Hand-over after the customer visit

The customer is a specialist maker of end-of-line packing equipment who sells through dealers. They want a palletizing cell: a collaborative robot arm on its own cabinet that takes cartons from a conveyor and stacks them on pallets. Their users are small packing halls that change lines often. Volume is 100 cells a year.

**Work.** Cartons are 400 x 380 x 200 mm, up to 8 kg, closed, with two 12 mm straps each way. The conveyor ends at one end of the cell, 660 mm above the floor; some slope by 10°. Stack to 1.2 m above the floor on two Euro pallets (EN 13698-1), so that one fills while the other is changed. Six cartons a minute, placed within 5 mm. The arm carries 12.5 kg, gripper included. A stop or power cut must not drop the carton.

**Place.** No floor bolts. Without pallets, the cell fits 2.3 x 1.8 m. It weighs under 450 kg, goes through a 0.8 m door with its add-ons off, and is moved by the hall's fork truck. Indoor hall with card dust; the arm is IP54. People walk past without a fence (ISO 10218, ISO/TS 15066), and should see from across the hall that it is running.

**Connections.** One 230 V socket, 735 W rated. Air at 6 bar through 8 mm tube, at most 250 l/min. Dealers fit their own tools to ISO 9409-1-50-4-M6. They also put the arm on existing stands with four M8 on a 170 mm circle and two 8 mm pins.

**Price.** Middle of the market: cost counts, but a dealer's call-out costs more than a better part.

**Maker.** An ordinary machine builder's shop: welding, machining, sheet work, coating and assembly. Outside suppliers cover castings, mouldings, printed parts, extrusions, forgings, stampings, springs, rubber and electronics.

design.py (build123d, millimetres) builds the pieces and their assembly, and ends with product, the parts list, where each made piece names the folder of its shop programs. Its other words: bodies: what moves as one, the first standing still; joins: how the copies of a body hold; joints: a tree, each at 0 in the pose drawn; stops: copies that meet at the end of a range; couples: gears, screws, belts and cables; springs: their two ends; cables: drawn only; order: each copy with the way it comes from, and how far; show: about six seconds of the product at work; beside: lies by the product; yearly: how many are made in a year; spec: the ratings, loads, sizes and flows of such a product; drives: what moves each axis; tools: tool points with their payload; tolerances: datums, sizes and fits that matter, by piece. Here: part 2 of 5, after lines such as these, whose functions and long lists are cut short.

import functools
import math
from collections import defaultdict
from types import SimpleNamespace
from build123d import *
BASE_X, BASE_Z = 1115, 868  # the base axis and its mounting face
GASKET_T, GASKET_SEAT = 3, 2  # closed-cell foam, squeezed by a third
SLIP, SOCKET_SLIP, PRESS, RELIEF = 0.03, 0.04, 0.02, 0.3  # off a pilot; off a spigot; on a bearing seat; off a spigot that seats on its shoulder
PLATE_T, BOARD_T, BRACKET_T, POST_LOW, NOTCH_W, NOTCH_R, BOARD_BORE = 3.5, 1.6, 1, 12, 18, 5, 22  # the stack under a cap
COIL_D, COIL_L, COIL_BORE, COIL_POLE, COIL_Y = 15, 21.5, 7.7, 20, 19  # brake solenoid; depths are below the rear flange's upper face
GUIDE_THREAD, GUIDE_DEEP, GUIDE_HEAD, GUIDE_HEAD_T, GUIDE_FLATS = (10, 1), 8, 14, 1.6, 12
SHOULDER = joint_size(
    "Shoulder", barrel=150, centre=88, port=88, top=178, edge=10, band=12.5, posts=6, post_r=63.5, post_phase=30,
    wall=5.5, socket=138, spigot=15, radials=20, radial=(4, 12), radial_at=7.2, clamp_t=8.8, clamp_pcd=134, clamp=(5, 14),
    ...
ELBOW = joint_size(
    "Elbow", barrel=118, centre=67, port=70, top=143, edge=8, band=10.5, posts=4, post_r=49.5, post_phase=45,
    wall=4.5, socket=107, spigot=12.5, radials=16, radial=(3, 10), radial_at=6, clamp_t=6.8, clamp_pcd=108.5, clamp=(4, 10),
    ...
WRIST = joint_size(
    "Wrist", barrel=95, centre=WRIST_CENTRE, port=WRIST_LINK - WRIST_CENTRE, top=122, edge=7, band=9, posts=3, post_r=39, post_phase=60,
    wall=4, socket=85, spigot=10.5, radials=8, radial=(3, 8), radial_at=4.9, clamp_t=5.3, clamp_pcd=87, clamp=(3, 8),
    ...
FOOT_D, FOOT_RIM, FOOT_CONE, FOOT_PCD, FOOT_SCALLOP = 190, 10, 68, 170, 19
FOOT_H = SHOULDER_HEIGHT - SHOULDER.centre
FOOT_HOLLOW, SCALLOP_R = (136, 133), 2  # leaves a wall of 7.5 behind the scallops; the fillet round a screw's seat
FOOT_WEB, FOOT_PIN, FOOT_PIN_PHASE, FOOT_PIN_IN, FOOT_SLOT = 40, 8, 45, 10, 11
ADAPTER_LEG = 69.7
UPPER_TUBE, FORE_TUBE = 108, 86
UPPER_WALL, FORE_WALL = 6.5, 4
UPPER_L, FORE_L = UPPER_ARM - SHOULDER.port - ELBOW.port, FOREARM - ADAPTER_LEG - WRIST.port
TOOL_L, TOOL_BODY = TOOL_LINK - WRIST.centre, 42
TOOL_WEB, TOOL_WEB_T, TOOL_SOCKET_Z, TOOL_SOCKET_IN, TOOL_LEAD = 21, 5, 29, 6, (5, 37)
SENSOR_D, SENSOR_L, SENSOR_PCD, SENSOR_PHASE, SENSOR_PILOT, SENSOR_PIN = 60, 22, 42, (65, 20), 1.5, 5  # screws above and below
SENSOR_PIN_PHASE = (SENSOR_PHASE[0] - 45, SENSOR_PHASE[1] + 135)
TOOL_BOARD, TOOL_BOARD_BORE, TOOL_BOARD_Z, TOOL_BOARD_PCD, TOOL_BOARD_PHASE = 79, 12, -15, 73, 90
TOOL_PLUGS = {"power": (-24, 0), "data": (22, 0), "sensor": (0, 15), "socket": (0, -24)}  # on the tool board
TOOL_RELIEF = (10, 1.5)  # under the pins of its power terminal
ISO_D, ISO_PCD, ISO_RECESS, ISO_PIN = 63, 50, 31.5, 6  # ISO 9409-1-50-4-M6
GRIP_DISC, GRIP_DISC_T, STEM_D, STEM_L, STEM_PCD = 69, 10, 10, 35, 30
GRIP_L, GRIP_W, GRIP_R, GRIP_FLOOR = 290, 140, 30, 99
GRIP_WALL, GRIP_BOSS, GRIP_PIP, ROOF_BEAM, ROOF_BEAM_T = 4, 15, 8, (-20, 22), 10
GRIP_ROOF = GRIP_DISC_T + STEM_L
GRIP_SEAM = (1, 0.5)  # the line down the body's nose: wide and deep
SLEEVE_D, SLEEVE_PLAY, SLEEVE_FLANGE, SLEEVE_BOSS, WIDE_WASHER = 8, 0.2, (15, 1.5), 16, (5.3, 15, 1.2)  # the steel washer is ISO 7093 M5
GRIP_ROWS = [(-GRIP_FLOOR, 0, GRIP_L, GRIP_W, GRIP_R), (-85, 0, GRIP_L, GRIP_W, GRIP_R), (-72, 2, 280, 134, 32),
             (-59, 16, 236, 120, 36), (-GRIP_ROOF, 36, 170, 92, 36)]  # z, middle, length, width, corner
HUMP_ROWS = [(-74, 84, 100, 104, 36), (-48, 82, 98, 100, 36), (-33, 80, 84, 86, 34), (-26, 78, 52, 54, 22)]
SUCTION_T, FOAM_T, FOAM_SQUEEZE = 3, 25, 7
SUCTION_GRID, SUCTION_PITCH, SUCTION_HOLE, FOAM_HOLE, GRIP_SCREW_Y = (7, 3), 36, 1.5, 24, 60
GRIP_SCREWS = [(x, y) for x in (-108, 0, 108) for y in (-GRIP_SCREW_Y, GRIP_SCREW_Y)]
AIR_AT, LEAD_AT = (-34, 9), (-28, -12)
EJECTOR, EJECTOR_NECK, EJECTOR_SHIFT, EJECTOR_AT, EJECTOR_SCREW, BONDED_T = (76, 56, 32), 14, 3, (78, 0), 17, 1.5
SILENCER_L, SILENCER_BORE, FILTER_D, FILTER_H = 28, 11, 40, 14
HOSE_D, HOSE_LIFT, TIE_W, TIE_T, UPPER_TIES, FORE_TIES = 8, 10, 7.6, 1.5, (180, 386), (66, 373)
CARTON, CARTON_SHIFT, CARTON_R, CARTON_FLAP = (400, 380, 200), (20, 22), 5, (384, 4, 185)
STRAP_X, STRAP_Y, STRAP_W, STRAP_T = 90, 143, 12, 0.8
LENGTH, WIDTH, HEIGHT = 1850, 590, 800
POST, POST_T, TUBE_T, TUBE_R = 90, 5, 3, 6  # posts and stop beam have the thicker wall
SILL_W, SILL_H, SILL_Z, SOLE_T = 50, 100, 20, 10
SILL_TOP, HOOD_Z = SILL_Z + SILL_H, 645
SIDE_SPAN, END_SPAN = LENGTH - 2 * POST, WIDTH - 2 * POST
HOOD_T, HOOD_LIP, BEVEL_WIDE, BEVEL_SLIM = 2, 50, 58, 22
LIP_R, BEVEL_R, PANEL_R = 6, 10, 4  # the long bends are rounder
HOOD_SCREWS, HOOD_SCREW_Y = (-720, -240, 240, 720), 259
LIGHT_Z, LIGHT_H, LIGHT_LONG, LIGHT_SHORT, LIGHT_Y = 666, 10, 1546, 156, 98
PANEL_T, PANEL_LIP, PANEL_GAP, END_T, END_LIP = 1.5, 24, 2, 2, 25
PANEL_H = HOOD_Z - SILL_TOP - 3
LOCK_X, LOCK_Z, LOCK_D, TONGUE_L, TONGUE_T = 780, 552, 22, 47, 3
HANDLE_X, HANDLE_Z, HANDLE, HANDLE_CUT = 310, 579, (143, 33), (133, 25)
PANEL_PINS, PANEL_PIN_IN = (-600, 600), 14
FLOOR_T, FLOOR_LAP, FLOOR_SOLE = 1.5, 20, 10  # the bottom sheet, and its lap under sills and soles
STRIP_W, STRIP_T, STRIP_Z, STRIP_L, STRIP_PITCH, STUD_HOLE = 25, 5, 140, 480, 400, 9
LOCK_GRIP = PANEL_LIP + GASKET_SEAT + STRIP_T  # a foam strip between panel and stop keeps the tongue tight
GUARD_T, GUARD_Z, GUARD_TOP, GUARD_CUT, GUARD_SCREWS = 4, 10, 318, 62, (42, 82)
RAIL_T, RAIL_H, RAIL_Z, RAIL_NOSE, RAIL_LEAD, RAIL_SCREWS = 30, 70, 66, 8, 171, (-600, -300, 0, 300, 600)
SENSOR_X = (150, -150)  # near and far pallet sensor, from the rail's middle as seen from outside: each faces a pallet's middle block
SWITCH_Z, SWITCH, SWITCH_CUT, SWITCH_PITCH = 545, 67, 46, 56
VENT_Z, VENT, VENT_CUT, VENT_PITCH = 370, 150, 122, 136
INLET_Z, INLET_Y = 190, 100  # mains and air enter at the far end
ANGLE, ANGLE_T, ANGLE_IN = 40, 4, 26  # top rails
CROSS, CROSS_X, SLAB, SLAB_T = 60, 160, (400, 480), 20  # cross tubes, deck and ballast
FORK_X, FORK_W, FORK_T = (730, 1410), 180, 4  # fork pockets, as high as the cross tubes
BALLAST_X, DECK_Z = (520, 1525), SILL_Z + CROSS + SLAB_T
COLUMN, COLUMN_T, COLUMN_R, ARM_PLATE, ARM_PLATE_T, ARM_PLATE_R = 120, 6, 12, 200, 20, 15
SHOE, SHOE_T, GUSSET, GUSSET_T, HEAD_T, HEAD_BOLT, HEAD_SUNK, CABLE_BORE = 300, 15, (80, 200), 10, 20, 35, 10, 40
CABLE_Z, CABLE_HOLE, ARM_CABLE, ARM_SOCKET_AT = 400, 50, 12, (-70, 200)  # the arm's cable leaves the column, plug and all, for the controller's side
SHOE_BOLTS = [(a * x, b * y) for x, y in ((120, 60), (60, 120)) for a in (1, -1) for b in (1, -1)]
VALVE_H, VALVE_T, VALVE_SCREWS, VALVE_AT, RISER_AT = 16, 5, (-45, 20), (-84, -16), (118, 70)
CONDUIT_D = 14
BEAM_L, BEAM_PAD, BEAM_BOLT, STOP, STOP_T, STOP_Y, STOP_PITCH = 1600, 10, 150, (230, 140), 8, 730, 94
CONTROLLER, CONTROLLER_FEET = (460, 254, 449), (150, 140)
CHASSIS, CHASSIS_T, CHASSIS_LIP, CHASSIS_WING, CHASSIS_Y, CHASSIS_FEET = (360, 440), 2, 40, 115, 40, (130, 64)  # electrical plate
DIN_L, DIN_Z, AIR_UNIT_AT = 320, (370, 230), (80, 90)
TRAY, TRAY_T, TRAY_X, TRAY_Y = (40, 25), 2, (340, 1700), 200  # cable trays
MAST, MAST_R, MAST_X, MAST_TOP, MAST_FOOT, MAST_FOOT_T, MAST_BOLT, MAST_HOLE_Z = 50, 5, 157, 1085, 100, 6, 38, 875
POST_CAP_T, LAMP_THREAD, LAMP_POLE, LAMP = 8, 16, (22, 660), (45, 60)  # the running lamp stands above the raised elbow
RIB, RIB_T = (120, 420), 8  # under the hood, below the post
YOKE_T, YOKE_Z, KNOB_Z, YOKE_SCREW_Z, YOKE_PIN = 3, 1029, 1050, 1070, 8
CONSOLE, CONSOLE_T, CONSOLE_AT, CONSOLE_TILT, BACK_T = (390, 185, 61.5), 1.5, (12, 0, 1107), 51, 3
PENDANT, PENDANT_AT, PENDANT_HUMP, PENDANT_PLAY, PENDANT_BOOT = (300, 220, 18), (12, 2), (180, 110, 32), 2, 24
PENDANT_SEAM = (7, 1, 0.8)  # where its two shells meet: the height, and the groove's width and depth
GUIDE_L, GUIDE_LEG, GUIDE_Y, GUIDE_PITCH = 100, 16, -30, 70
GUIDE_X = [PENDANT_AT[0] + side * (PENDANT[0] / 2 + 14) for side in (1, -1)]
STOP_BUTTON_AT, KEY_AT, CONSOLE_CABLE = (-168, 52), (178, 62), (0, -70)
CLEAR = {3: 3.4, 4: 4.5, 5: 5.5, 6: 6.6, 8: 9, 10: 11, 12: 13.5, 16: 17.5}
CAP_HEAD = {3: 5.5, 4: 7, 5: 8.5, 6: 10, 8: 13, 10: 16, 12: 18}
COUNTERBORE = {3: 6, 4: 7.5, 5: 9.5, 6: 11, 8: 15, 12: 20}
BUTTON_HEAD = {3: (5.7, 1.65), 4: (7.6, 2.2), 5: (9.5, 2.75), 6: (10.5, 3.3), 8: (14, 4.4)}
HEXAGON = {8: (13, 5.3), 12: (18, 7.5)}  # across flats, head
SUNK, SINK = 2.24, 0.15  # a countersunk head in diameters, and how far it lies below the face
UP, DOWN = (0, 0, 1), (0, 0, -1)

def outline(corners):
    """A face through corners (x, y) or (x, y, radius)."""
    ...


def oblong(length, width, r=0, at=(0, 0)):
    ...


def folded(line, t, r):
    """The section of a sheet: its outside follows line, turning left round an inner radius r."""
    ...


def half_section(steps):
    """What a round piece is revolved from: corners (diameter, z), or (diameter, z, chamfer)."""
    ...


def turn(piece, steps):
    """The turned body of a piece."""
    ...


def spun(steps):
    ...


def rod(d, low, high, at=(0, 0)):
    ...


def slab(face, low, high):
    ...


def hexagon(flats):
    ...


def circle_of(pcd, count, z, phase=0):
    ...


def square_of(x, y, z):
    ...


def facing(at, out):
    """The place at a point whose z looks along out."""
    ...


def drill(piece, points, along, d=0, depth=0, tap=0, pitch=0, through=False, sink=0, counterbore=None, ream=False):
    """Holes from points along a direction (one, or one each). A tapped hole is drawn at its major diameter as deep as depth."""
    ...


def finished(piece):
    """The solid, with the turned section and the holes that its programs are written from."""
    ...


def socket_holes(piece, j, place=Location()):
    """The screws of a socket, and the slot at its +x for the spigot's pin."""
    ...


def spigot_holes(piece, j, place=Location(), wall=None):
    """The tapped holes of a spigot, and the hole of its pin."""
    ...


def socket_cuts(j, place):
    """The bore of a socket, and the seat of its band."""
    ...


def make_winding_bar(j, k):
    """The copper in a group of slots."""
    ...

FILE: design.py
def make_windings(j):
    inner, outer = j.gap_d + 1, j.stator - 2 * j.stator_rim
    with BuildPart() as windings:
        revolve(half_section([(inner, -j.winding, 1), (outer, -j.winding, 1), (outer, 0), (inner, 0)]), Axis.Z)
        add([make_winding_bar(j, k) for k in range(6)])
        revolve(half_section([(inner, j.stack), (outer, j.stack), (outer, j.stack + j.winding, 1), (inner, j.stack + j.winding, 1)]), Axis.Z)
    return finished(windings)


def make_solenoid():
    """A coil in an iron pot, with a fixed pole at the bottom of its bore; z = 0 is the rear flange's upper face."""
    low, mouth = -PLATE_T - COIL_L, -GUIDE_DEEP - 0.5
    with BuildPart() as coil:
        turn(coil, [(0, low), (COIL_D, low, 0.5), (COIL_D, -PLATE_T), (GUIDE_THREAD[0], -PLATE_T), (GUIDE_THREAD[0], mouth), (COIL_BORE, mouth), (COIL_BORE, -COIL_POLE), (0, -COIL_POLE)])
    return finished(coil)


def make_block(length, width, height, r=0):
    """Read heads, light bars and other plain boxes."""
    with BuildPart() as block:
        extrude(oblong(length, width, r), height)
    return finished(block)


def make_standoff(length, size=3, flats=5.5, stud=6):
    """Hexagon standoff: tapped above, with a stud below or tapped there too."""
    with BuildPart() as post:
        extrude(hexagon(flats), length)
        add(rod(size, length - min(length - 1.5, 10), length), mode=Mode.SUBTRACT)
        add(rod(size, -stud, 0) if stud else rod(size, 0, 10), mode=Mode.ADD if stud else Mode.SUBTRACT)
    return finished(post)


# ---------------------------------------------------------------- foot, links and tool flange
def foot_scallop():
    """The room above a screw's seat."""
    r, root = FOOT_SCALLOP / 2, (FOOT_PCD - FOOT_SCALLOP) / 2
    room = slab(outline([(root, -r, r), (FOOT_D, -r), (FOOT_D, r), (root, r, r)]), FOOT_RIM, FOOT_CONE)
    return room.fillet(SCALLOP_R, [e for e in room.edges().group_by(Axis.Z)[0] if e.center().X < FOOT_D - 1])


def make_foot():
    j = SHOULDER
    with BuildPart() as foot:
        turn(foot, [(FOOT_HOLLOW[0], 0), (FOOT_D, 0, 0.5), (FOOT_D, FOOT_RIM), (j.barrel, FOOT_CONE), (j.barrel, FOOT_H - j.band, 1), (j.band_seat, FOOT_H - j.band), (j.band_seat, FOOT_H),
                    (j.socket, FOOT_H, 0.5), (j.socket, FOOT_H - j.spigot), (j.socket - 5, FOOT_H - j.spigot), (j.socket - 5, FOOT_WEB + 4), (18.5, FOOT_WEB + 4), (18.5, FOOT_WEB), (FOOT_HOLLOW[1], FOOT_WEB)])
        with PolarLocations(0, 4):
            add(foot_scallop(), mode=Mode.SUBTRACT)
        drill(foot, circle_of(FOOT_PCD, 4, 0), UP, d=8.5, depth=FOOT_RIM, through=True)
        drill(foot, circle_of(FOOT_PCD, 1, 0, FOOT_PIN_PHASE), UP, d=FOOT_PIN, depth=FOOT_PIN_IN, ream=True)
        with BuildSketch():  # the second pin stands in a slot
            with PolarLocations(FOOT_PCD / 2, 1, FOOT_PIN_PHASE + 180):
                SlotOverall(FOOT_SLOT, FOOT_PIN + SLIP)
        extrude(amount=FOOT_PIN_IN, mode=Mode.SUBTRACT)
        drill(foot, [(0, 0, FOOT_WEB)], UP, tap=20, pitch=1.5, depth=4, through=True)  # for the cable's gland
        socket_holes(foot, j, Location((0, 0, FOOT_H)))
    return finished(foot)


def link_steps(d, wall, length, root, tip, root_cone, tip_cone):
    """A link tube's outside and inside, from its root to its tip; each end flares to a spigot."""
    bore, a, b = d - 2 * wall, root.socket - SOCKET_SLIP, tip.socket - SOCKET_SLIP
    a_bore, b_bore = (max(j.socket - 2 * j.radial[1] + 8, bore) for j in (root, tip))
    low, high = RELIEF - root.spigot, length + tip.spigot - RELIEF
    outside = [(a, low, 0.5), (a, 0), (root.port_d, 0), (root.port_d, 4), (d, root_cone), (d, length - tip_cone), (tip.port_d, length - 4), (tip.port_d, length), (b, length), (b, high, 0.5)]
    inside = [(a_bore, low), (a_bore, 10), (bore, root_cone - 4), (bore, high)]
    return outside, inside, (a - a_bore) / 2, (b - bore) / 2


UPPER_FORM = (UPPER_TUBE, UPPER_WALL, UPPER_L, SHOULDER, ELBOW, 40, 13, 0)
FORE_FORM = (FORE_TUBE, FORE_WALL, FORE_L, ELBOW, WRIST, 27, 11, 180)


def tip_of(length, clock):
    """The socket that a link's tip stands in."""
    return Pos(0, 0, length) * Rot(0, 0, clock) * Rot(180, 0, 0)


def make_link_tube(d, wall, length, root, tip, root_cone, tip_cone, clock):
    outside, inside, root_wall, tip_wall = link_steps(d, wall, length, root, tip, root_cone, tip_cone)
    with BuildPart() as tube:
        turn(tube, outside + inside[::-1])
        spigot_holes(tube, root, wall=root_wall)
        spigot_holes(tube, tip, tip_of(length, clock), wall=tip_wall)
    return finished(tube)


ADAPTER_PORT = Plane((ADAPTER_LEG, 0, -ADAPTER_LEG), (0, 0, 1), (1, 0, 0)).location


def adapter_bend(d, end_d, reach=0):
    """A quarter bend of diameter d with straight ends, which run on by reach."""
    r = ADAPTER_LEG - ELBOW.band
    bend = Solid.revolve(Face(Wire.make_circle(d / 2, Plane((0, 0, -ELBOW.band), (0, 1, 0), UP))), 90, Axis((r, 0, -ELBOW.band), (0, -1, 0)))
    end = rod(end_d, -ELBOW.band, reach)
    return [bend, end, end.moved(ADAPTER_PORT)]


def adapter_room(reach=1):
    """The hollow of the bend; it narrows at each end to the ledge that a spigot seats on."""
    j = ELBOW
    bend, *ends = adapter_bend(j.socket - 1, j.socket - 1, reach)
    ledge = spun([(j.socket - 5, reach + 1), (j.socket + 2, reach + 1), (j.socket + 2, -j.spigot - 6), (j.socket - 5, -j.spigot - 2.5)])
    return bend.fuse(*ends).cut(ledge, ledge.moved(ADAPTER_PORT))


def make_elbow_adapter():
    j = ELBOW
    with BuildPart() as adapter:
        add(adapter_bend(j.port_d, j.band_seat))
        add(adapter_room(), mode=Mode.SUBTRACT)
        for place in (Location(), ADAPTER_PORT):
            add(socket_cuts(j, place)[0], mode=Mode.SUBTRACT)
            socket_holes(adapter, j, place)
    return finished(adapter)


def make_tool_housing():
    """Takes wrist 3's spigot, holds the tool board on a ledge, and centres and shields the force sensor."""
    j, floor, ledge, (lead, lead_r) = WRIST, TOOL_WEB_T - TOOL_WEB, TOOL_BOARD_PCD - 6, TOOL_LEAD
    with BuildPart() as housing:
        turn(housing, [(ISO_D + 2, -TOOL_BODY), (j.barrel, -TOOL_BODY, 1.5), (j.barrel, -j.band, 1), (j.band_seat, -j.band), (j.band_seat, 0), (j.socket, 0, 0.5), (j.socket, -j.spigot),
                       (j.socket - 5, -j.spigot), (j.socket - 5, TOOL_BOARD_Z), (ledge, TOOL_BOARD_Z), (ledge, floor), (20, floor), (20, -TOOL_WEB),
                       (SENSOR_D, -TOOL_WEB), (SENSOR_D, -TOOL_WEB - SENSOR_PILOT, 0.3), (ISO_D + 2, -TOOL_WEB - SENSOR_PILOT)])
        add(rod(TOOL_RELIEF[0], floor - TOOL_RELIEF[1], floor, TOOL_PLUGS["power"]), mode=Mode.SUBTRACT)
        drill(housing, circle_of(SENSOR_PCD, 4, floor, SENSOR_PHASE[0]), DOWN, d=CLEAR[4], depth=TOOL_WEB_T, through=True, sink=SUNK * 4 + 2 * SINK)
        drill(housing, circle_of(SENSOR_PCD, 1, floor, SENSOR_PIN_PHASE[0]), DOWN, d=SENSOR_PIN, depth=TOOL_WEB_T, through=True, ream=True)
        drill(housing, circle_of(TOOL_BOARD_PCD, 3, TOOL_BOARD_Z, TOOL_BOARD_PHASE), DOWN, tap=3, depth=6)
        drill(housing, [(0, -j.barrel / 2, -TOOL_SOCKET_Z)], (0, 1, 0), tap=8, pitch=1, depth=TOOL_SOCKET_IN + 1.5)
        drill(housing, [(0, -lead_r, TOOL_BOARD_Z)], DOWN, d=lead, depth=TOOL_SOCKET_Z + TOOL_BOARD_Z)  # the socket's leads come up here
        socket_holes(housing, j)
    return finished(housing)


def tool_notch():
    lead, lead_r = TOOL_LEAD
    return oblong(lead + 3, 2 * (TOOL_BOARD / 2 - lead_r + lead), 3, (0, -TOOL_BOARD / 2))


def make_tool_board():
    with BuildPart() as board:
        with BuildSketch():
            Circle(TOOL_BOARD / 2)
            Circle(TOOL_BOARD_BORE / 2, mode=Mode.SUBTRACT)
            add(tool_notch(), mode=Mode.SUBTRACT)
            with PolarLocations(TOOL_BOARD_PCD / 2, 3, TOOL_BOARD_PHASE):
                Circle(1.6, mode=Mode.SUBTRACT)
        extrude(amount=BOARD_T)
    return finished(board)


def make_force_sensor():
    d = SENSOR_D - SLIP
    with BuildPart() as sensor:
        turn(sensor, [(16, 0), (d, 0, 0.3), (d, SENSOR_L, 0.3), (16, SENSOR_L)])
        for z, into, phase, pin_phase in zip((SENSOR_L, 0), (DOWN, UP), SENSOR_PHASE, SENSOR_PIN_PHASE):
            drill(sensor, circle_of(SENSOR_PCD, 4, z, phase), into, tap=4, depth=10)
            with BuildSketch(Plane.XY.offset(z)):  # the pilot centres it, so the pin stands in a radial slot
                with PolarLocations(SENSOR_PCD / 2, 1, pin_phase):
                    SlotOverall(SENSOR_PIN + 1, SENSOR_PIN)
            extrude(amount=TOOL_WEB_T + 0.5, dir=into, mode=Mode.SUBTRACT)
    return finished(sensor)


FLANGE_T = TOOL_L - TOOL_WEB - SENSOR_L


def make_tool_flange():
    """z = 0 is the face of ISO 9409-1-50-4-M6. A rim and a pin on its back locate it on the sensor."""
    top = FLANGE_T + SENSOR_PILOT
    with BuildPart() as flange:
        turn(flange, [(ISO_RECESS, 0, 0.5), (ISO_D, 0, 0.5), (ISO_D, top), (SENSOR_D, top, 0.3), (SENSOR_D, FLANGE_T), (0, FLANGE_T), (0, 6), (ISO_RECESS, 6)])
        drill(flange, circle_of(ISO_PCD, 4, 0, 45), UP, tap=6, depth=FLANGE_T, through=True)
        drill(flange, [(ISO_PCD / 2, 0, 0)], UP, d=ISO_PIN, depth=8, ream=True)
        drill(flange, circle_of(SENSOR_PCD, 1, 0, SENSOR_PIN_PHASE[1]), UP, d=SENSOR_PIN, depth=FLANGE_T, through=True, ream=True)
        drill(flange, circle_of(SENSOR_PCD, 4, 0, SENSOR_PHASE[1]), UP, d=CLEAR[4], depth=FLANGE_T, through=True, counterbore=(COUNTERBORE[4], 7))
    return finished(flange)


# ---------------------------------------------------------------- the gripper
def make_gripper_adapter():
    with BuildPart() as disc:
        turn(disc, [(14, -GRIP_DISC_T), (GRIP_DISC, -GRIP_DISC_T, 0.5), (GRIP_DISC, 0, 0.5), (ISO_RECESS - SLIP, 0), (ISO_RECESS - SLIP, 4, 0.5), (14, 4)])
        drill(disc, circle_of(ISO_PCD, 4, -GRIP_DISC_T, 45), UP, d=CLEAR[6], depth=GRIP_DISC_T, through=True)
        drill(disc, [(ISO_PCD / 2, 0, -GRIP_DISC_T)], UP, d=ISO_PIN + 0.1, depth=GRIP_DISC_T, through=True)
        drill(disc, circle_of(STEM_PCD, 4, -GRIP_DISC_T), UP, tap=5, depth=5.8)
    return finished(disc)


def gripper_shell(rows, inset):
    faces = [oblong(length - 2 * inset, width - 2 * inset, r - inset, (x, 0)).moved(Location((0, 0, z - inset))) for z, x, length, width, r in rows]
    return Solid.make_loft([face.outer_wire() for face in faces])


def make_gripper_body():
    """The vacuum chamber. The ejector lies in its hump, and a beam across the roof takes the posts' sleeves."""
    top, seat = HUMP_ROWS[-1][0], -GRIP_FLOOR - GASKET_SEAT
    beam = slab(oblong(ROOF_BEAM[1] - ROOF_BEAM[0], GRIP_W, at=(sum(ROOF_BEAM) / 2, 0)), -GRIP_ROOF - ROOF_BEAM_T, -GRIP_ROOF)
    bosses = [rod(SLEEVE_BOSS, -GRIP_ROOF - ROOF_BEAM_T, -GRIP_ROOF, p[:2]) for p in circle_of(STEM_PCD, 4, 0)]
    nose = slab(oblong(GRIP_L / 3, GRIP_SEAM[0], at=(-GRIP_L / 2 + GRIP_L / 6 - 5, 0)), -GRIP_FLOOR, 0)
    with BuildPart() as body:
        add(gripper_shell(GRIP_ROWS, 0))
        add(nose.cut(gripper_shell(GRIP_ROWS, GRIP_SEAM[1])), mode=Mode.SUBTRACT)
        add(gripper_shell(HUMP_ROWS, 0))
        add(gripper_shell(GRIP_ROWS, GRIP_WALL).cut(beam, *bosses, *[rod(GRIP_BOSS, -GRIP_FLOOR - 9, -GRIP_ROOF, p) for p in GRIP_SCREWS]), mode=Mode.SUBTRACT)
        add(gripper_shell(HUMP_ROWS, GRIP_WALL), mode=Mode.SUBTRACT)
        add([rod(GRIP_PIP, seat, -GRIP_FLOOR, p) for p in GRIP_SCREWS])  # the plate is screwed against these, through the gasket
        drill(body, circle_of(STEM_PCD, 4, -GRIP_ROOF), DOWN, d=SLEEVE_D + SLEEVE_PLAY, depth=ROOF_BEAM_T + 2, through=True, counterbore=(WIDE_WASHER[1] + 0.6, WIDE_WASHER[2]))
        for at, d in ((AIR_AT, 16.4), (LEAD_AT, 10.4)):
            drill(body, [(*at, -GRIP_ROOF)], DOWN, d=d, depth=GRIP_WALL + 2, through=True)
        drill(body, [(*EJECTOR_AT, top)], DOWN, d=16.4, depth=GRIP_WALL + 2, through=True)  # exhaust
        drill(body, [(EJECTOR_AT[0], y, top) for y in (-EJECTOR_SCREW, EJECTOR_SCREW)], DOWN, d=CLEAR[4], depth=GRIP_WALL + 2, through=True)
        drill(body, [(*p, seat) for p in GRIP_SCREWS], UP, d=4, depth=8)  # for inserts
    return finished(body)


def make_gripper_sleeve():
    """Takes a screw's preload through the printed roof. The roof hangs on its flange, at under 4 MPa with the rated load swung sideways"""
    (flange, t), length = SLEEVE_FLANGE, ROOF_BEAM_T - WIDE_WASHER[2]
    with BuildPart() as sleeve:
        turn(sleeve, [(CLEAR[5], -t), (flange, -t, 0.3), (flange, 0), (SLEEVE_D, 0), (SLEEVE_D, length, 0.3), (CLEAR[5], length)])
    return finished(sleeve)


def make_chamber_gasket():
    with BuildPart() as gasket:
        with BuildSketch():
            RectangleRounded(GRIP_L, GRIP_W, GRIP_R)
            RectangleRounded(GRIP_L - 4 * GRIP_WALL, 2 * GRIP_SCREW_Y - GRIP_BOSS, GRIP_R, mode=Mode.SUBTRACT)
            with Locations(*GRIP_SCREWS):
                Circle(GRIP_PIP / 2 + 0.3, mode=Mode.SUBTRACT)
        extrude(amount=GASKET_T)
    return finished(gasket)


def make_suction_plate():
    """Its fine holes throttle the cells that a carton leaves open."""
    with BuildPart() as plate:
        extrude(oblong(GRIP_L, GRIP_W, GRIP_R), SUCTION_T)
        drill(plate, [tuple(cell.position) for cell in GridLocations(SUCTION_PITCH, SUCTION_PITCH, *SUCTION_GRID)], UP, d=SUCTION_HOLE, depth=SUCTION_T, through=True)
        drill(plate, [(*p, 0) for p in GRIP_SCREWS], UP, d=CLEAR[3], depth=SUCTION_T, through=True, sink=SUNK * 3 + 2 * SINK)
    return finished(plate)


def make_foam_pad():
    with BuildPart() as pad:
        with BuildSketch():
            RectangleRounded(GRIP_L, GRIP_W, GRIP_R)
            with GridLocations(SUCTION_PITCH, SUCTION_PITCH, *SUCTION_GRID):
                Circle(FOAM_HOLE / 2, mode=Mode.SUBTRACT)
        extrude(amount=FOAM_T)
        drill(pad, [(*p, 0) for p in GRIP_SCREWS], UP, d=8, depth=FOAM_T, through=True)  # for the screws and their key
    return finished(pad)


# ---------------------------------------------------------------- the frame
def tube_section(width, height, wall=TUBE_T, r=TUBE_R):
    return oblong(width, height, r).cut(oblong(width - 2 * wall, height - 2 * wall, r - wall)).face()


def wall_holes(piece, points, along, wall=TUBE_T, **sizes):
    drill(piece, points, along, depth=wall, through=True, **sizes)


POST_Z = SILL_Z + SOLE_T


def make_corner_post():
    """The guard is screwed to its -y face."""
    with BuildPart() as post:
        extrude(tube_section(POST, POST, POST_T), HOOD_Z - POST_Z)
        wall_holes(post, [(0, -POST / 2, z - POST_Z) for z in GUARD_SCREWS], (0, 1, 0), POST_T, d=CLEAR[8])
    return finished(post)


def make_post_sole():
    with BuildPart() as sole:
        extrude(oblong(POST, POST, TUBE_R), SOLE_T)
        wall_holes(sole, [(0, 0, SOLE_T)], DOWN, SOLE_T, d=CLEAR[16])
    return finished(sole)


def make_long_sill(hand):
    """Along x; the rail is screwed to its -y face, and the fork pockets lie in its notches."""
    level = RAIL_Z - SILL_Z - SILL_H / 2
    with BuildPart() as sill:
        extrude(Plane.YZ * tube_section(SILL_W, SILL_H), SIDE_SPAN / 2, both=True)
        add([slab(oblong(FORK_W + 1, SILL_W + 2, at=(hand * (x - LENGTH / 2), 0)), -SILL_H, CROSS - SILL_H / 2) for x in FORK_X], mode=Mode.SUBTRACT)
        wall_holes(sill, [(x, -SILL_W / 2, level) for x in RAIL_SCREWS], (0, 1, 0), d=9, sink=11.3)  # for rivet nuts
        wall_holes(sill, [(x, PANEL_PIN_IN - SILL_W / 2, SILL_H / 2) for x in PANEL_PINS], DOWN, d=8)
        wall_holes(sill, [(hand * SENSOR_X[0], -SILL_W / 2, level)], (0, 1, 0), tap=12, pitch=1)
        wall_holes(sill, [(hand * SENSOR_X[0], SILL_W / 2, level)], (0, -1, 0), d=10)
    return finished(sill)


def make_end_sill(beam=False):
    with BuildPart() as sill:
        extrude(Plane.YZ * tube_section(SILL_W, SILL_H), END_SPAN / 2, both=True)
        if beam:
            wall_holes(sill, [(x, -SILL_W / 2, 0) for x in (-BEAM_BOLT, BEAM_BOLT)], (0, 1, 0), d=13)
    return finished(sill)


def make_cross_tube():
    with BuildPart() as tube:
        extrude(Plane.YZ * tube_section(CROSS, CROSS), WIDTH / 2 - SILL_W, both=True)
    return finished(tube)


def make_fork_pocket():
    """Passes both long sills, and is closed toward the cabinet; the pallet rails cover its mouths."""
    with BuildPart() as pocket:
        extrude(Plane.YZ * tube_section(FORK_W, CROSS, FORK_T), WIDTH / 2, both=True)
    return finished(pocket)


def make_top_rail(length, screws=()):
    """An angle along x, with its corner on the axis; the hood rests on the leg along y."""
    with BuildPart() as rail:
        extrude(Plane.YZ * outline([(0, 0), (ANGLE, 0), (ANGLE, ANGLE_T), (ANGLE_T, ANGLE_T), (ANGLE_T, ANGLE), (0, ANGLE)]), length / 2, both=True)
        if screws:
            wall_holes(rail, [(x, HOOD_SCREW_Y + ANGLE_IN + ANGLE - WIDTH / 2, 0) for x in screws], UP, ANGLE_T, d=8)
    return finished(rail)


def make_plate(shape, t, holes=(), taps=()):
    """A flat plate: holes are (diameter, points), taps (thread, points)."""
    with BuildPart() as plate:
        with BuildSketch():
            add(shape)
            for d, points in holes:
                with Locations(*[p[:2] for p in points]):
                    Circle(d / 2, mode=Mode.SUBTRACT)
        extrude(amount=t)
        for size, points in taps:
            wall_holes(plate, [(*p[:2], t) for p in points], DOWN, t, tap=size)
    return finished(plate)


STRIP_HOLES = [(0, -STRIP_PITCH / 2), (0, STRIP_PITCH / 2)]


def make_panel_stop():
    return make_plate(oblong(STRIP_W, STRIP_L), STRIP_T, taps=[(5, STRIP_HOLES)])


def make_operator_stop():
    """Its wide holes take the operator panel's studs, however the welded frame has come out"""
    return make_plate(oblong(STRIP_W, STRIP_L), STRIP_T, holes=[(STUD_HOLE, STRIP_HOLES)])


def make_floor_sheet():
    """Shuts the cabinet below, so the fan's air must pass the electrics to the outlet filter. Its corners leave the feet's lock nuts free"""
    x, y = LENGTH / 2 - SILL_W + FLOOR_LAP, WIDTH / 2 - SILL_W + FLOOR_LAP
    u, v = SIDE_SPAN / 2 + FLOOR_SOLE, END_SPAN / 2 + FLOOR_SOLE
    end = [(u, -y, 3), (u, -v, 3), (x, -v, 3), (x, v, 3), (u, v, 3), (u, y, 3)]
    return make_plate(outline(end + [(-a, -b, r) for a, b, r in end]), FLOOR_T)


CHASSIS_SCREWS = [(side * CHASSIS_FEET[0], CHASSIS_FEET[1]) for side in (-1, 1)]
WING_SCREWS = [(side * CONTROLLER_FEET[0], CONTROLLER_FEET[1]) for side in (-1, 1)]
TRAY_SCREWS = [(0, -TRAY_Y), (0, TRAY_Y)]


def make_deck():
    return make_plate(oblong(*SLAB, 10), SLAB_T, taps=[(12, SHOE_BOLTS), (6, TRAY_SCREWS)])


def make_ballast():
    return make_plate(oblong(*SLAB, 10), SLAB_T, taps=[(6, square_of(*CONTROLLER_FEET, 0) + CHASSIS_SCREWS + TRAY_SCREWS)])


def make_pedestal_shoe():
    return make_plate(oblong(SHOE, SHOE, 15), SHOE_T, holes=[(14, SHOE_BOLTS)])


def make_gusset():
    return make_plate(outline([(0, 0), (GUSSET[0], 0), (GUSSET[0], 15), (15, GUSSET[1]), (0, GUSSET[1])]), GUSSET_T)


COLUMN_Z = DECK_Z + SHOE_T
COLUMN_L = BASE_Z - ARM_PLATE_T - HEAD_T - COLUMN_Z


def make_column():
    with BuildPart() as column:
        extrude(tube_section(COLUMN, COLUMN, COLUMN_T, COLUMN_R), COLUMN_L)
        wall_holes(column, [(-COLUMN / 2, 0, CABLE_Z - COLUMN_Z)], (1, 0, 0), COLUMN_T, d=CABLE_HOLE)
    return finished(column)


def make_column_head():
    return make_plate(oblong(COLUMN, COLUMN, COLUMN_R), HEAD_T, holes=[(CABLE_BORE, [(0, 0)])], taps=[(12, square_of(HEAD_BOLT, HEAD_BOLT, 0))])


def make_arm_plate():
    """z = 0 is the arm's mounting face."""
    with BuildPart() as plate:
        extrude(oblong(ARM_PLATE, ARM_PLATE, ARM_PLATE_R), -ARM_PLATE_T)
        add(rod(CABLE_BORE, -ARM_PLATE_T, 0), mode=Mode.SUBTRACT)
        wall_holes(plate, square_of(HEAD_BOLT, HEAD_BOLT, 0), DOWN, ARM_PLATE_T, d=CLEAR[12], counterbore=(COUNTERBORE[12], HEAD_SUNK))
        wall_holes(plate, circle_of(FOOT_PCD, 4, 0), DOWN, ARM_PLATE_T, tap=8)
        drill(plate, circle_of(FOOT_PCD, 2, 0, FOOT_PIN_PHASE), DOWN, d=FOOT_PIN, depth=12, ream=True)
        drill(plate, [(x, -ARM_PLATE / 2, -ARM_PLATE_T / 2) for x in VALVE_SCREWS], (0, 1, 0), tap=5, depth=10)
    return finished(plate)


VALVE_HOLES = [(VALVE_AT[0] + x, VALVE_AT[1]) for x in (-10, 10)]

def make_valve_bracket():
    shape = outline([(-150, -62, 3), (-76, -62, 3), (-76, -42, 3), (35, -42, 3), (35, -2, 3), (-150, -2, 3)])
    return make_plate(shape, VALVE_T, holes=[(CLEAR[5], [(x, -ARM_PLATE_T / 2) for x in VALVE_SCREWS] + [(-130, -54), (-98, -54)])], taps=[(4, VALVE_HOLES)])


# ---------------------------------------------------------------- hood, panels and guards
def hood_body(inset, start, end):
    """The hood as a solid block, from the middle of its underside; each bevel narrows toward the right, seen from outside."""
    half, high = WIDTH / 2, HEIGHT - HOOD_Z
    block = slab(oblong(end - start, WIDTH - 2 * inset, at=((start + end) / 2, 0)), inset, high - inset)
    slope = (BEVEL_WIDE - BEVEL_SLIM) / LENGTH
    for side in (1, -1):
        bevel = Plane((0, -side * half, high - (BEVEL_WIDE + BEVEL_SLIM) / 2), z_dir=(-side * slope, -side, 1))
        block = block.split(bevel.offset(-inset), Keep.BOTTOM)
    for r, low in ((BEVEL_R, False), (LIP_R, True)):
        block = block.fillet(r - inset, [e for e in block.edges() if e.length > LENGTH / 2 and (e.center().Z < high / 2) == low])
    return block


def make_hood():
    inner, high = LENGTH / 2 - HOOD_T, HEIGHT - HOOD_Z
    with BuildPart() as hood:
        add(hood_body(0, -inner, inner))
        add(hood_body(HOOD_T, -LENGTH / 2, LENGTH / 2), mode=Mode.SUBTRACT)
        add(slab(oblong(LENGTH, WIDTH - 2 * HOOD_LIP), -1, HOOD_T + 1), mode=Mode.SUBTRACT)
        add(slab(oblong(COLUMN + 6, COLUMN + 6, COLUMN_R + 3, (BASE_X - LENGTH / 2, 0)), high - 3, high), mode=Mode.SUBTRACT)
        with BuildSketch(Plane.XZ):
            with Locations((0, LIGHT_Z - HOOD_Z)):
                SlotOverall(LIGHT_LONG, LIGHT_H)
        extrude(amount=WIDTH, both=True, mode=Mode.SUBTRACT)
        wall_holes(hood, [(x, y, HOOD_T) for x in HOOD_SCREWS for y in (-HOOD_SCREW_Y, HOOD_SCREW_Y)], DOWN, HOOD_T, d=8.7)
        wall_holes(hood, [(MAST_X - LENGTH / 2 + x, y, z) for x, y, z in square_of(MAST_BOLT, MAST_BOLT, high)], DOWN, HOOD_T, d=11)
        wall_holes(hood, [(MAST_X - LENGTH / 2, 0, high)], DOWN, HOOD_T, d=36)
        wall_holes(hood, [(BASE_X - LENGTH / 2 + RISER_AT[0], RISER_AT[1], high)], DOWN, HOOD_T, d=CONDUIT_D + 4)
    return finished(hood)


def make_hood_end(lights=False):
    """Seen from outside."""
    half, high, r = WIDTH / 2, HEIGHT - HOOD_Z, BEVEL_R
    with BuildPart() as end:
        with BuildSketch():
            add(outline([(-half, 0, LIP_R), (half, 0, LIP_R), (half, high - BEVEL_WIDE, r), (half - BEVEL_WIDE, high, r), (BEVEL_SLIM - half, high, r), (-half, high - BEVEL_SLIM, r)]))
            if lights:
                with Locations(*[(y, LIGHT_Z - HOOD_Z) for y in (-LIGHT_Y, LIGHT_Y)]):
                    SlotOverall(LIGHT_SHORT, LIGHT_H, mode=Mode.SUBTRACT)
        extrude(amount=-HOOD_T)
    return finished(end)


def make_hood_rib():
    return make_plate(oblong(*RIB, 5), RIB_T, holes=[(30, [(0, 0)])], taps=[(8, square_of(MAST_BOLT, MAST_BOLT, 0))])


def make_diffuser(length):
    with BuildPart() as strip:
        with BuildSketch():
            SlotOverall(length - 0.8, LIGHT_H - 0.8)
        extrude(amount=HOOD_T)
    return finished(strip)


def pan(width, height, depth, t, r, sides="xy"):
    """A sheet in z = 0 with its edges folded back to z = -depth; the corners are relieved."""
    gap, solids = (r + t + 0.5) * (sides == "xy"), []
    if "x" in sides:
        solids.append(Solid.extrude(Plane.XZ.offset(gap - height / 2) * folded([(width / 2, -depth), (width / 2, 0), (-width / 2, 0), (-width / 2, -depth)], t, r), (0, 2 * gap - height, 0)))
    if "y" in sides:
        solids.append(Solid.extrude(Plane.YZ.offset(gap - width / 2) * folded([(height / 2, -depth), (height / 2, 0), (-height / 2, 0), (-height / 2, -depth)], t, r), (width - 2 * gap, 0, 0)))
    return solids


PANEL_Z = SILL_TOP + PANEL_H / 2


def make_side_panel():
    """Seen from outside; it stands on two pins and is held by two locks."""
    with BuildPart() as panel:
        add(pan(SIDE_SPAN - 2 * PANEL_GAP, PANEL_H, PANEL_LIP, PANEL_T, PANEL_R))
        with BuildSketch():
            with Locations(*[(x, HANDLE_Z - PANEL_Z) for x in (-HANDLE_X, HANDLE_X)]):
                Rectangle(*HANDLE_CUT)
            with Locations(*[(x, LOCK_Z - PANEL_Z) for x in (-LOCK_X, LOCK_X)]):
                Circle(LOCK_D / 2 + 0.25)
        extrude(amount=-PANEL_T, mode=Mode.SUBTRACT)
        wall_holes(panel, [(x, -PANEL_H / 2, -PANEL_PIN_IN) for x in PANEL_PINS], (0, 1, 0), PANEL_T, d=11)
    return finished(panel)


def make_operator_panel():
    """It stands on the sill between the posts, with a gap at each side; studs on its back hold it to two stops."""
    with BuildPart() as panel:
        add(pan(END_SPAN - 2 * PANEL_GAP, PANEL_H, END_LIP, END_T, END_T, "y"))
        for z, cut, pitch in ((SWITCH_Z, SWITCH_CUT, SWITCH_PITCH), (VENT_Z, VENT_CUT, VENT_PITCH)):
            extrude(oblong(cut, cut, 2, (0, z - PANEL_Z)), -END_T, mode=Mode.SUBTRACT)
            wall_holes(panel, [(x, y + z - PANEL_Z, 0) for x, y, _ in square_of(pitch / 2, pitch / 2, 0)], DOWN, END_T, d=CLEAR[4])
    return finished(panel)


STRIP_MID = STRIP_Z + STRIP_L / 2
END_SCREWS = [(x, y + STRIP_MID - PANEL_Z) for x, y, _ in square_of((END_SPAN - STRIP_W) / 2, STRIP_PITCH / 2, 0)]
INLETS = [(side * INLET_Y, INLET_Z - PANEL_Z) for side in (1, -1)]


def make_rear_panel():
    """With the outlet filter and the inlets for mains and air"""
    shape = oblong(END_SPAN - 2 * PANEL_GAP, PANEL_H, 2).cut(oblong(VENT_CUT, VENT_CUT, 2, (0, VENT_Z - PANEL_Z))).face()
    vent = [(x, y + VENT_Z - PANEL_Z) for x, y, _ in square_of(VENT_PITCH / 2, VENT_PITCH / 2, 0)]
    return make_plate(shape, END_T, holes=[(6.5, END_SCREWS), (CLEAR[4], vent), (20.5, INLETS)])


def make_lock_tongue():
    return make_plate(outline([(-10, -10, 6), (TONGUE_L, -10, 6), (TONGUE_L, 10, 6), (-10, 10, 6)]).cut(oblong(8.3, 8.3)).face(), TONGUE_T)


def make_guard(hand):
    """Wraps a post's corner, which lies on the z axis; the screws go through the leg that runs along x."""
    t, high = GUARD_T, GUARD_TOP - GUARD_Z
    with BuildPart() as guard:
        extrude(folded([(-t, POST), (-t, -t), (POST, -t)], t, TUBE_R), high)
        corner = outline([(POST - GUARD_CUT, high), (POST, high - GUARD_CUT), (POST, high)])
        extrude(Plane.XZ * corner, t, dir=(0, -1, 0), mode=Mode.SUBTRACT)
        extrude(Plane.YZ * corner, t, dir=(-1, 0, 0), mode=Mode.SUBTRACT)
        wall_holes(guard, [(POST / 2, -t, z - GUARD_Z) for z in GUARD_SCREWS], (0, 1, 0), t, d=10)
        if hand < 0:
            mirror(about=Plane.YZ, mode=Mode.REPLACE)
    return finished(guard)


RAIL_L = SIDE_SPAN - 2 * PANEL_GAP


def rail_plan():
    half = RAIL_L / 2
    return [(-half, 0), (-half, -RAIL_NOSE), (RAIL_LEAD - half, -RAIL_T), (half - RAIL_LEAD, -RAIL_T), (half, -RAIL_NOSE), (half, 0)]


def make_pallet_rail():
    """Guides the pallet in along its lead-in. On the far side it lies the other way up, which brings its window to that side's sensor."""
    with BuildPart() as rail:
        extrude(outline(rail_plan()), RAIL_H / 2, both=True)
        for x in RAIL_SCREWS:  # the wide holes let the plastic grow
            wall_holes(rail, [(x, -RAIL_T, 0)], (0, 1, 0), RAIL_T, d=9 if x else CLEAR[6], counterbore=(18, 14))
        wall_holes(rail, [(SENSOR_X[0], -RAIL_T, 0)], (0, 1, 0), RAIL_T, d=24)  # window of the sensor and its nut
    return finished(rail)


STOP_BOLTS = [a * STOP_Y + b * STOP_PITCH / 2 for a in (-1, 1) for b in (-1, 1)]


def make_stop_beam():
    with BuildPart() as beam:
        extrude(Plane.YZ * tube_section(SILL_W, SILL_H, POST_T), BEAM_L / 2, both=True)
        wall_holes(beam, [(x, SILL_W / 2, 0) for x in (-BEAM_BOLT, BEAM_BOLT)], (0, -1, 0), POST_T, d=12)
        wall_holes(beam, [(x, -SILL_W / 2, 0) for x in (-BEAM_BOLT, BEAM_BOLT)], (0, 1, 0), POST_T, d=20)  # lets the screws in
        wall_holes(beam, [(x, 0, SILL_H / 2) for x in STOP_BOLTS], DOWN, POST_T, d=CLEAR[8])
    return finished(beam)


def make_beam_pad():
    return make_plate(oblong(60, 80, 5), BEAM_PAD, taps=[(10, [(0, 0)])])


def make_pallet_stop():
    return make_plate(oblong(*STOP, 10, (SILL_W / 2 - STOP[0] / 2, 0)), STOP_T, holes=[(10, [(0, y) for y in (-STOP_PITCH / 2, STOP_PITCH / 2)])])


DIN_SCREWS = [(x, z) for x in (-DIN_L / 2 + 12, DIN_L / 2 - 12) for z in DIN_Z]
AIR_SCREWS = [(AIR_UNIT_AT[0] + x, AIR_UNIT_AT[1]) for x in (-52, 52)]


def make_electrical_plate():
    """Face toward -y. It stands on a foot flange, and two wings with feet of their own stay it"""
    (width, high), t = CHASSIS, CHASSIS_T
    gap, half = 2 * t + 0.5, width / 2
    with BuildPart() as plate:
        add(Solid.extrude(Plane.XY.offset(gap) * folded([(-half, CHASSIS_WING), (-half, 0), (half, 0), (half, CHASSIS_WING)], t, t), (0, 0, high - gap)))
        add(Solid.extrude(Plane.YZ.offset(gap - half) * folded([(0, high), (0, 0), (CHASSIS_LIP, 0)], t, t), (width - 2 * gap, 0, 0)))
        for line in ([(-half, CHASSIS_LIP), (-half, 0), (CHASSIS_LIP + gap - half, 0)], [(half - CHASSIS_LIP - gap, 0), (half, 0), (half, CHASSIS_LIP)]):
            add(Solid.extrude(Plane.XZ.offset(-CHASSIS_WING) * folded(line, t, t), (0, CHASSIS_LIP + gap - CHASSIS_WING, 0)))
        extrude(Plane.YZ * outline([(CHASSIS_WING, CHASSIS_LIP), (CHASSIS_WING, high), (CHASSIS_LIP, high)]), half, both=True, mode=Mode.SUBTRACT)
        wall_holes(plate, [(x, y - CHASSIS_Y, t) for x, y in CHASSIS_SCREWS + WING_SCREWS], DOWN, t, d=7.5)
        wall_holes(plate, [(x, 0, z) for x, z in DIN_SCREWS + AIR_SCREWS], (0, 1, 0), t, d=5.4)  # for clinch nuts
    return finished(plate)


# ---------------------------------------------------------------- post and console
MAST_Z = HEIGHT + MAST_FOOT_T


def make_mast():
    with BuildPart() as mast:
        extrude(tube_section(MAST, MAST, TUBE_T, MAST_R), MAST_TOP - MAST_Z)
        wall_holes(mast, [(-MAST / 2, 0, MAST_HOLE_Z - MAST_Z)], (1, 0, 0), d=25)
        wall_holes(mast, [(MAST / 2, 0, z - MAST_Z) for z in (KNOB_Z, YOKE_SCREW_Z)], (-1, 0, 0), d=CLEAR[6])
    return finished(mast)


def make_mast_foot():
    return make_plate(oblong(MAST_FOOT, MAST_FOOT, 8), MAST_FOOT_T, holes=[(40, [(0, 0)]), (CLEAR[8], square_of(MAST_BOLT, MAST_BOLT, 0))])


def make_post_cap():
    """Closes the post and takes the running lamp's pole."""
    return make_plate(oblong(MAST, MAST, MAST_R), POST_CAP_T, taps=[(LAMP_THREAD, [(0, 0)])])


DESK = Plane(CONSOLE_AT, (0, -1, 0), (-math.sin(math.radians(CONSOLE_TILT)), 0, math.cos(math.radians(CONSOLE_TILT)))).location
DESK_BACK = DESK * Location((0, 0, -CONSOLE[2] - BACK_T))
SPACERS = [(x, GUIDE_Y + y) for x in GUIDE_X for y in (-GUIDE_PITCH / 2, GUIDE_PITCH / 2)]
PENDANT_LEAD = (PENDANT_AT[0], PENDANT_AT[1] - PENDANT[1] / 2, 8)
YOKE_H, YOKE_W = MAST_TOP - YOKE_Z, MAST + 2


def make_yoke_cheek():
    """Two of them flank the post and are welded to the console's back; x runs from the post's axis."""
    back = Plane(DESK_BACK)
    meet = lambda z: back.origin.X - MAST_X - (YOKE_Z + z - back.origin.Z) * back.z_dir.Z / back.z_dir.X
    return make_plate(outline([(meet(0), 0), (MAST / 2 + YOKE_T, 0, 2), (MAST / 2 + YOKE_T, YOKE_H, 2), (meet(YOKE_H), YOKE_H)]), YOKE_T)


def make_yoke_web():
    """Its slot is open below: with the knob slack the console slides up on the post, or lifts off. At its lowest it hangs on the guide screw."""
    wide = YOKE_PIN + 0.4
    with BuildPart() as web:
        with BuildSketch():
            Rectangle(YOKE_W, YOKE_H, align=(Align.CENTER, Align.MIN))
            SlotOverall(2 * (YOKE_SCREW_Z - YOKE_Z) + YOKE_PIN, wide, 90, mode=Mode.SUBTRACT)
        extrude(amount=YOKE_T)
    return finished(web)


def make_console():
    """The pendant's hump hangs in the opening and rests on its lower edge; it lifts straight out."""
    with BuildPart() as shell:
        add(pan(*CONSOLE, CONSOLE_T, CONSOLE_T))
        extrude(oblong(PENDANT_HUMP[0] + PENDANT_PLAY, PENDANT_HUMP[1] + PENDANT_PLAY, 10, (PENDANT_AT[0], PENDANT_AT[1] + PENDANT_PLAY / 2)), -CONSOLE_T, mode=Mode.SUBTRACT)
        wall_holes(shell, [(*p, 0) for p in SPACERS], DOWN, CONSOLE_T, d=CLEAR[4])
        wall_holes(shell, [(*p, 0) for p in (STOP_BUTTON_AT, KEY_AT)], DOWN, CONSOLE_T, d=22.3)
    return finished(shell)


def make_console_back():
    return make_plate(oblong(CONSOLE[0] + 2, CONSOLE[1] + 2, 4), BACK_T, holes=[(5, SPACERS), (20.5, [CONSOLE_CABLE])])


def make_pendant_guide():
    """An angle along y; its upright leg, toward -x, lies beside the pendant."""
    with BuildPart() as guide:
        add(Solid.extrude(Plane.XZ.offset(-GUIDE_L / 2) * folded([(-13, GUIDE_LEG), (-13, 0), (8, 0)], CONSOLE_T, CONSOLE_T), (0, -GUIDE_L, 0)))
        wall_holes(guide, [(0, y, CONSOLE_T) for y in (-GUIDE_PITCH / 2, GUIDE_PITCH / 2)], DOWN, CONSOLE_T, d=CLEAR[4])
    return finished(guide)


# ---------------------------------------------------------------- bought pieces of the cell
def make_screw(standard, d, length):
    with BuildPart() as screw:
        shank = [(0, -length), (d, -length, 0.1 * d)]
        if standard == "ISO4762":
            top = d
            turn(screw, [*shank, (d, 0), (CAP_HEAD[d], 0), (CAP_HEAD[d], d, 0.1 * d), (0, d)])
        elif standard == "ISO10642":
            top = 0
            turn(screw, [*shank, (d, (1 - SUNK) * d / 2), (SUNK * d, 0), (0, 0)])
        elif standard == "ISO4026":
            top = 0
            turn(screw, [*shank, (d, 0), (0, 0)])
        elif standard == "ISO7380":
            head, top = BUTTON_HEAD[d]
            turn(screw, [*shank, (d, 0), (head, 0), (head, 0.15 * top), (0.85 * head, 0.5 * top), (0.42 * head, top), (0, top)])
        else:
            top = 0
            turn(screw, [*shank, (d, 0), (0, 0)])
            extrude(hexagon(HEXAGON[d][0]), HEXAGON[d][1])
        if standard != "ISO4017":
            add(slab(hexagon(0.8 * d if standard == "ISO4762" else 0.6 * d), top - 0.45 * d, top), mode=Mode.SUBTRACT)
    return screw.part


def make_nut(d, flats, height):
    with BuildPart() as nut:
        extrude(hexagon(flats), height)
        Hole(d / 2)
    return nut.part


def make_round(steps):
    """Feet, buttons, fittings and sockets, from their half section."""
    with BuildPart() as piece:
        turn(piece, steps)
    return finished(piece)


def make_lock():
    """Quarter-turn lock; z = 0 is the panel's face."""
    reach = LOCK_GRIP
    with BuildPart() as lock:
        turn(lock, [(0, -reach), (LOCK_D, -reach), (LOCK_D, 0), (28, 0), (28, 5, 2), (18, 5), (18, 1), (0, 1)])
        add(slab(oblong(8, 8), -reach - 2.8, -reach))
        add(slab(oblong(12, 3), 1, 5))
        drill(lock, [(0, 0, -reach - 2.8)], UP, tap=5, depth=10)
    return finished(lock)


def make_handle():
    """Recessed pull, with a barb above and below."""
    width, high = HANDLE_CUT[0] - 0.4, HANDLE_CUT[1] - 0.4
    with BuildPart() as handle:
        extrude(oblong(*HANDLE, 3), 2)
        extrude(oblong(width, high), -18)
        for side in (-1, 1):
            extrude(Plane.YZ * outline([(side * high / 2, -PANEL_T - 0.1), (side * (high / 2 + 0.7), -PANEL_T - 0.1), (side * high / 2, -7)]), 30, both=True)
        add(slab(oblong(width - 3, high - 3, 2), -16.5, 2), mode=Mode.SUBTRACT)
    return finished(handle)


def make_grille(fan):
    """Louvred filter grille; with fan, the fan hangs behind it."""
    body = VENT_CUT - 2
    with BuildPart() as grille:
        extrude(oblong(VENT, VENT, 4), 10)
        extrude(oblong(body, body, 3), -60 if fan else -14)
        with BuildSketch(Plane.XY.offset(10)):
            with GridLocations(60, 11.5, 2, 10):
                Rectangle(54, 7)
        extrude(amount=-8, mode=Mode.SUBTRACT)
        add(rod(body - 8, -60, 2.5), mode=Mode.SUBTRACT)
        if fan:
            add([rod(44, -58, -24), slab(oblong(body - 4, 8), -60, -56), slab(oblong(8, body - 4), -60, -56)])
        drill(grille, square_of(VENT_PITCH / 2, VENT_PITCH / 2, 0), UP, tap=4, depth=9.2, through=True)
    return finished(grille)


def make_isolator():
    with BuildPart() as switch:
        extrude(oblong(SWITCH, SWITCH, 4), 16)
        extrude(oblong(SWITCH_CUT - 1, SWITCH_CUT - 1, 3), -60)
        drill(switch, square_of(SWITCH_PITCH / 2, SWITCH_PITCH / 2, 0), UP, tap=4, depth=10)
    return finished(switch)


def make_isolator_knob():
    with BuildPart() as knob:
        turn(knob, [(0, 0), (58, 0), (56, 16, 2), (44, 16), (40, 8), (0, 8)])
        with PolarLocations(31.5, 12, 15):  # the scalloped rim
            Cylinder(5, 40, mode=Mode.SUBTRACT)
        extrude(Plane.XY.offset(8) * oblong(13, 46, 5, (0, -8)), 20)
        with PolarLocations(24, 3, -30, 180):  # for padlocks
            Cylinder(2.5, 40, mode=Mode.SUBTRACT)
    return finished(knob)


def make_pendant():
    width, high, thick = PENDANT
    plan = outline([(-width / 2, -high / 2, 18), (width / 2, -high / 2, 18), (width / 2, high / 2 - 14, 18), (0, high / 2 + 8, 400), (-width / 2, high / 2 - 14, 18)])
    z, wide, deep = PENDANT_SEAM
    with BuildPart() as pendant:
        extrude(plan, thick)
        fillet(pendant.edges().group_by(Axis.Z)[-1], 7)
        add(slab(Face(plan.outer_wire().offset_2d(1), [plan.outer_wire().offset_2d(-deep)]), z, z + wide), mode=Mode.SUBTRACT)
        extrude(oblong(*PENDANT_HUMP[:2], 10), -PENDANT_HUMP[2])
        add(slab(oblong(261, 165, 3, (0, -12)), thick - 2, thick), mode=Mode.SUBTRACT)
    return finished(pendant)


def make_star_knob():
    with BuildPart() as knob:
        turn(knob, [(0, -12), (6, -12, 0.5), (6, 0), (16, 0), (14, 26), (30, 26), (30, 42, 3), (0, 42)])
        with Locations((0, 0, 34)):
            with PolarLocations(18, 7):
                Cylinder(5, 16, mode=Mode.SUBTRACT)
    return finished(knob)


def make_controller():
    """Steel case with its door toward -y, a handle and two feet"""
    length, depth, high = CONTROLLER
    with BuildPart() as case:
        add(slab(oblong(length, depth, 6), 20, high - 30))
        add(slab(oblong(length - 4, depth - 4, 4), 22, high - 32), mode=Mode.SUBTRACT)
        add(slab(oblong(length - 20, depth - 90, 0, (0, 44)), 200, high - 31))  # computer, safety board and 48 V supply
        add(slab(oblong(length - 16, 6, 2, (0, -depth / 2 - 2)), 30, high - 40))
        extrude(Plane.XZ * folded([(85, high - 30), (70, high), (-70, high), (-85, high - 30)], 12, 6), 10, both=True)
        for x in (-CONTROLLER_FEET[0], CONTROLLER_FEET[0]):
            add([slab(oblong(30, 2 * CONTROLLER_FEET[1] + 24, 3, (x, 0)), 0, 4), slab(oblong(30, depth - 20, 0, (x, 0)), 4, 20)])
        wall_holes(case, square_of(*CONTROLLER_FEET, 4), DOWN, 4, d=7)
        add(rod(34, -8, 0).moved(facing((length / 2, *ARM_SOCKET_AT), (1, 0, 0))))
        wall_holes(case, [(length / 2, *ARM_SOCKET_AT)], (-1, 0, 0), 8, tap=20, pitch=1.5)
    return finished(case)


def make_din_rail():
    """IEC 60715, 35 x 7.5."""
    with BuildPart() as rail:
        hat = [(12.5, 1), (12.5, 7.5), (17.5, 7.5), (17.5, 6.5), (13.5, 6.5), (13.5, 0)]
        extrude(Plane.YZ * outline(hat + [(-y, z) for y, z in hat[::-1]]), DIN_L / 2, both=True)
        wall_holes(rail, [(x, 0, 1) for x, _ in DIN_SCREWS[::2]], DOWN, 1, d=5)
    return finished(rail)


def make_din_device(width, high, depth):
    """Its foot clips over the rail, whose face is z = 0."""
    with BuildPart() as device:
        side = [(17.5, 0), (17.5, -3), (high / 2, -3), (high / 2, depth - 18), (high / 4, depth - 18), (high / 4, depth)]
        extrude(Plane.YZ * outline(side + [(-y, z) for y, z in side[::-1]]), width / 2, both=True)
    return finished(device)


def make_air_unit():
    """Shut-off valve, filter regulator with bowl and gauge, and pressure switch, on a bracket."""
    with BuildPart() as unit:
        extrude(oblong(120, 24, 3), 3)
        extrude(Plane.XY.offset(3) * oblong(84, 40, 4), 44)
        add(rod(32, 47, 58, (10, 0)))
        add(rod(32, -50, 66, (10, -25)).rotate(Axis.X, -90).moved(Location((0, -16, 0))))
        wall_holes(unit, [(x - AIR_UNIT_AT[0], 0, 3) for x, _ in AIR_SCREWS], DOWN, 3, d=5)
    return finished(unit)


def make_hand_valve():
    with BuildPart() as valve:
        extrude(oblong(34, 26, 3), VALVE_H)
        add([rod(10, VALVE_H, 24), slab(oblong(11, 4, 1), 24, 27)])
        wall_holes(valve, [(x - VALVE_AT[0], 0, VALVE_H) for x, _ in VALVE_HOLES], DOWN, VALVE_H, d=CLEAR[4])
    return finished(valve)


def make_ejector():
    """z = 0 is its upper face, with the exhaust port; it draws from the chamber through the port below."""
    with BuildPart() as block:
        extrude(oblong(26, 44, 12), -EJECTOR_NECK)
        extrude(Plane.XY.offset(-EJECTOR_NECK) * oblong(*EJECTOR[:2], 8, (EJECTOR_SHIFT, 0)), -EJECTOR[2])
        drill(block, [(0, 0, 0)], DOWN, tap=16, pitch=1.5, depth=12)
        drill(block, [(0, 0, 0)], DOWN, d=14.5, depth=SILENCER_L - 4)
        drill(block, [(0, 0, -EJECTOR_NECK - EJECTOR[2])], UP, tap=20, pitch=1.5, depth=6)
        drill(block, [(0, y, 0) for y in (-EJECTOR_SCREW, EJECTOR_SCREW)], DOWN, tap=4, depth=13)
    return finished(block)


def make_suction_filter():
    """A cage on the ejector's suction port. The mesh over its windows isn't drawn"""
    with BuildPart() as cage:
        turn(cage, [(0, -FILTER_H), (FILTER_D, -FILTER_H, 1), (FILTER_D, 0), (20, 0), (20, 5, 0.5), (15, 5), (15, -2), (FILTER_D - 4, -2), (FILTER_D - 4, 2 - FILTER_H), (0, 2 - FILTER_H)])
        with Locations((0, 0, -FILTER_H / 2)):
            with PolarLocations(FILTER_D / 2, 8):
                Box(8, 11, FILTER_H - 5, mode=Mode.SUBTRACT)
    return finished(cage)


def make_hose_tie(d):
    """A tie round a link, with an eye for the air tube at +x."""
    eye = d / 2 + HOSE_LIFT
    with BuildPart() as tie:
        with BuildSketch():
            Circle(d / 2 + TIE_T)
            Rectangle(eye, 4, align=(Align.MIN, Align.CENTER))
            with Locations((eye, 0)):
                Circle(HOSE_D / 2 + TIE_T + 0.2)
                Circle(HOSE_D / 2 + 0.1, mode=Mode.SUBTRACT)
            with Locations((-d / 2 - 2.5, 0)):
                Rectangle(4, 9)
            Circle(d / 2, mode=Mode.SUBTRACT)
        extrude(amount=TIE_W / 2, both=True)
    return finished(tie)


CROSS_STRAPS = [Pos(x, 0, 0) * Rot(0, 0, 90) for x in (-STRAP_X, STRAP_X)]


def strap_loop(length, inside, outside):
    """The section of a band round the carton, between two distances from its skin."""
    loop = lambda off: oblong(length + 2 * off, CARTON[2] + 2 * off, CARTON_R + off, (0, -CARTON[2] / 2))
    return Plane.XZ * loop(outside).cut(loop(inside)).face()


def make_carton():
    """A flap hangs over each long side, and the cross straps are drawn into the card."""
    (length, width, high), (flap_l, flap_t, flap_h) = CARTON, CARTON_FLAP
    with BuildPart() as carton:
        extrude(oblong(length, width - 2 * flap_t), -high)
        fillet(carton.edges(), CARTON_R)
        extrude(Plane.YZ * outline([(-width / 2, -flap_h), (width / 2, -flap_h), (width / 2, 0, CARTON_R), (-width / 2, 0, CARTON_R)]), flap_l / 2, both=True)
        for place in CROSS_STRAPS:
            extrude(place * strap_loop(width, -STRAP_T, 1), STRAP_W / 2 + 0.5, both=True, mode=Mode.SUBTRACT)
    return finished(carton)


def make_strap(length, inside):
    with BuildPart() as strap:
        extrude(strap_loop(length, inside, inside + STRAP_T), STRAP_W / 2, both=True)
    return finished(strap)
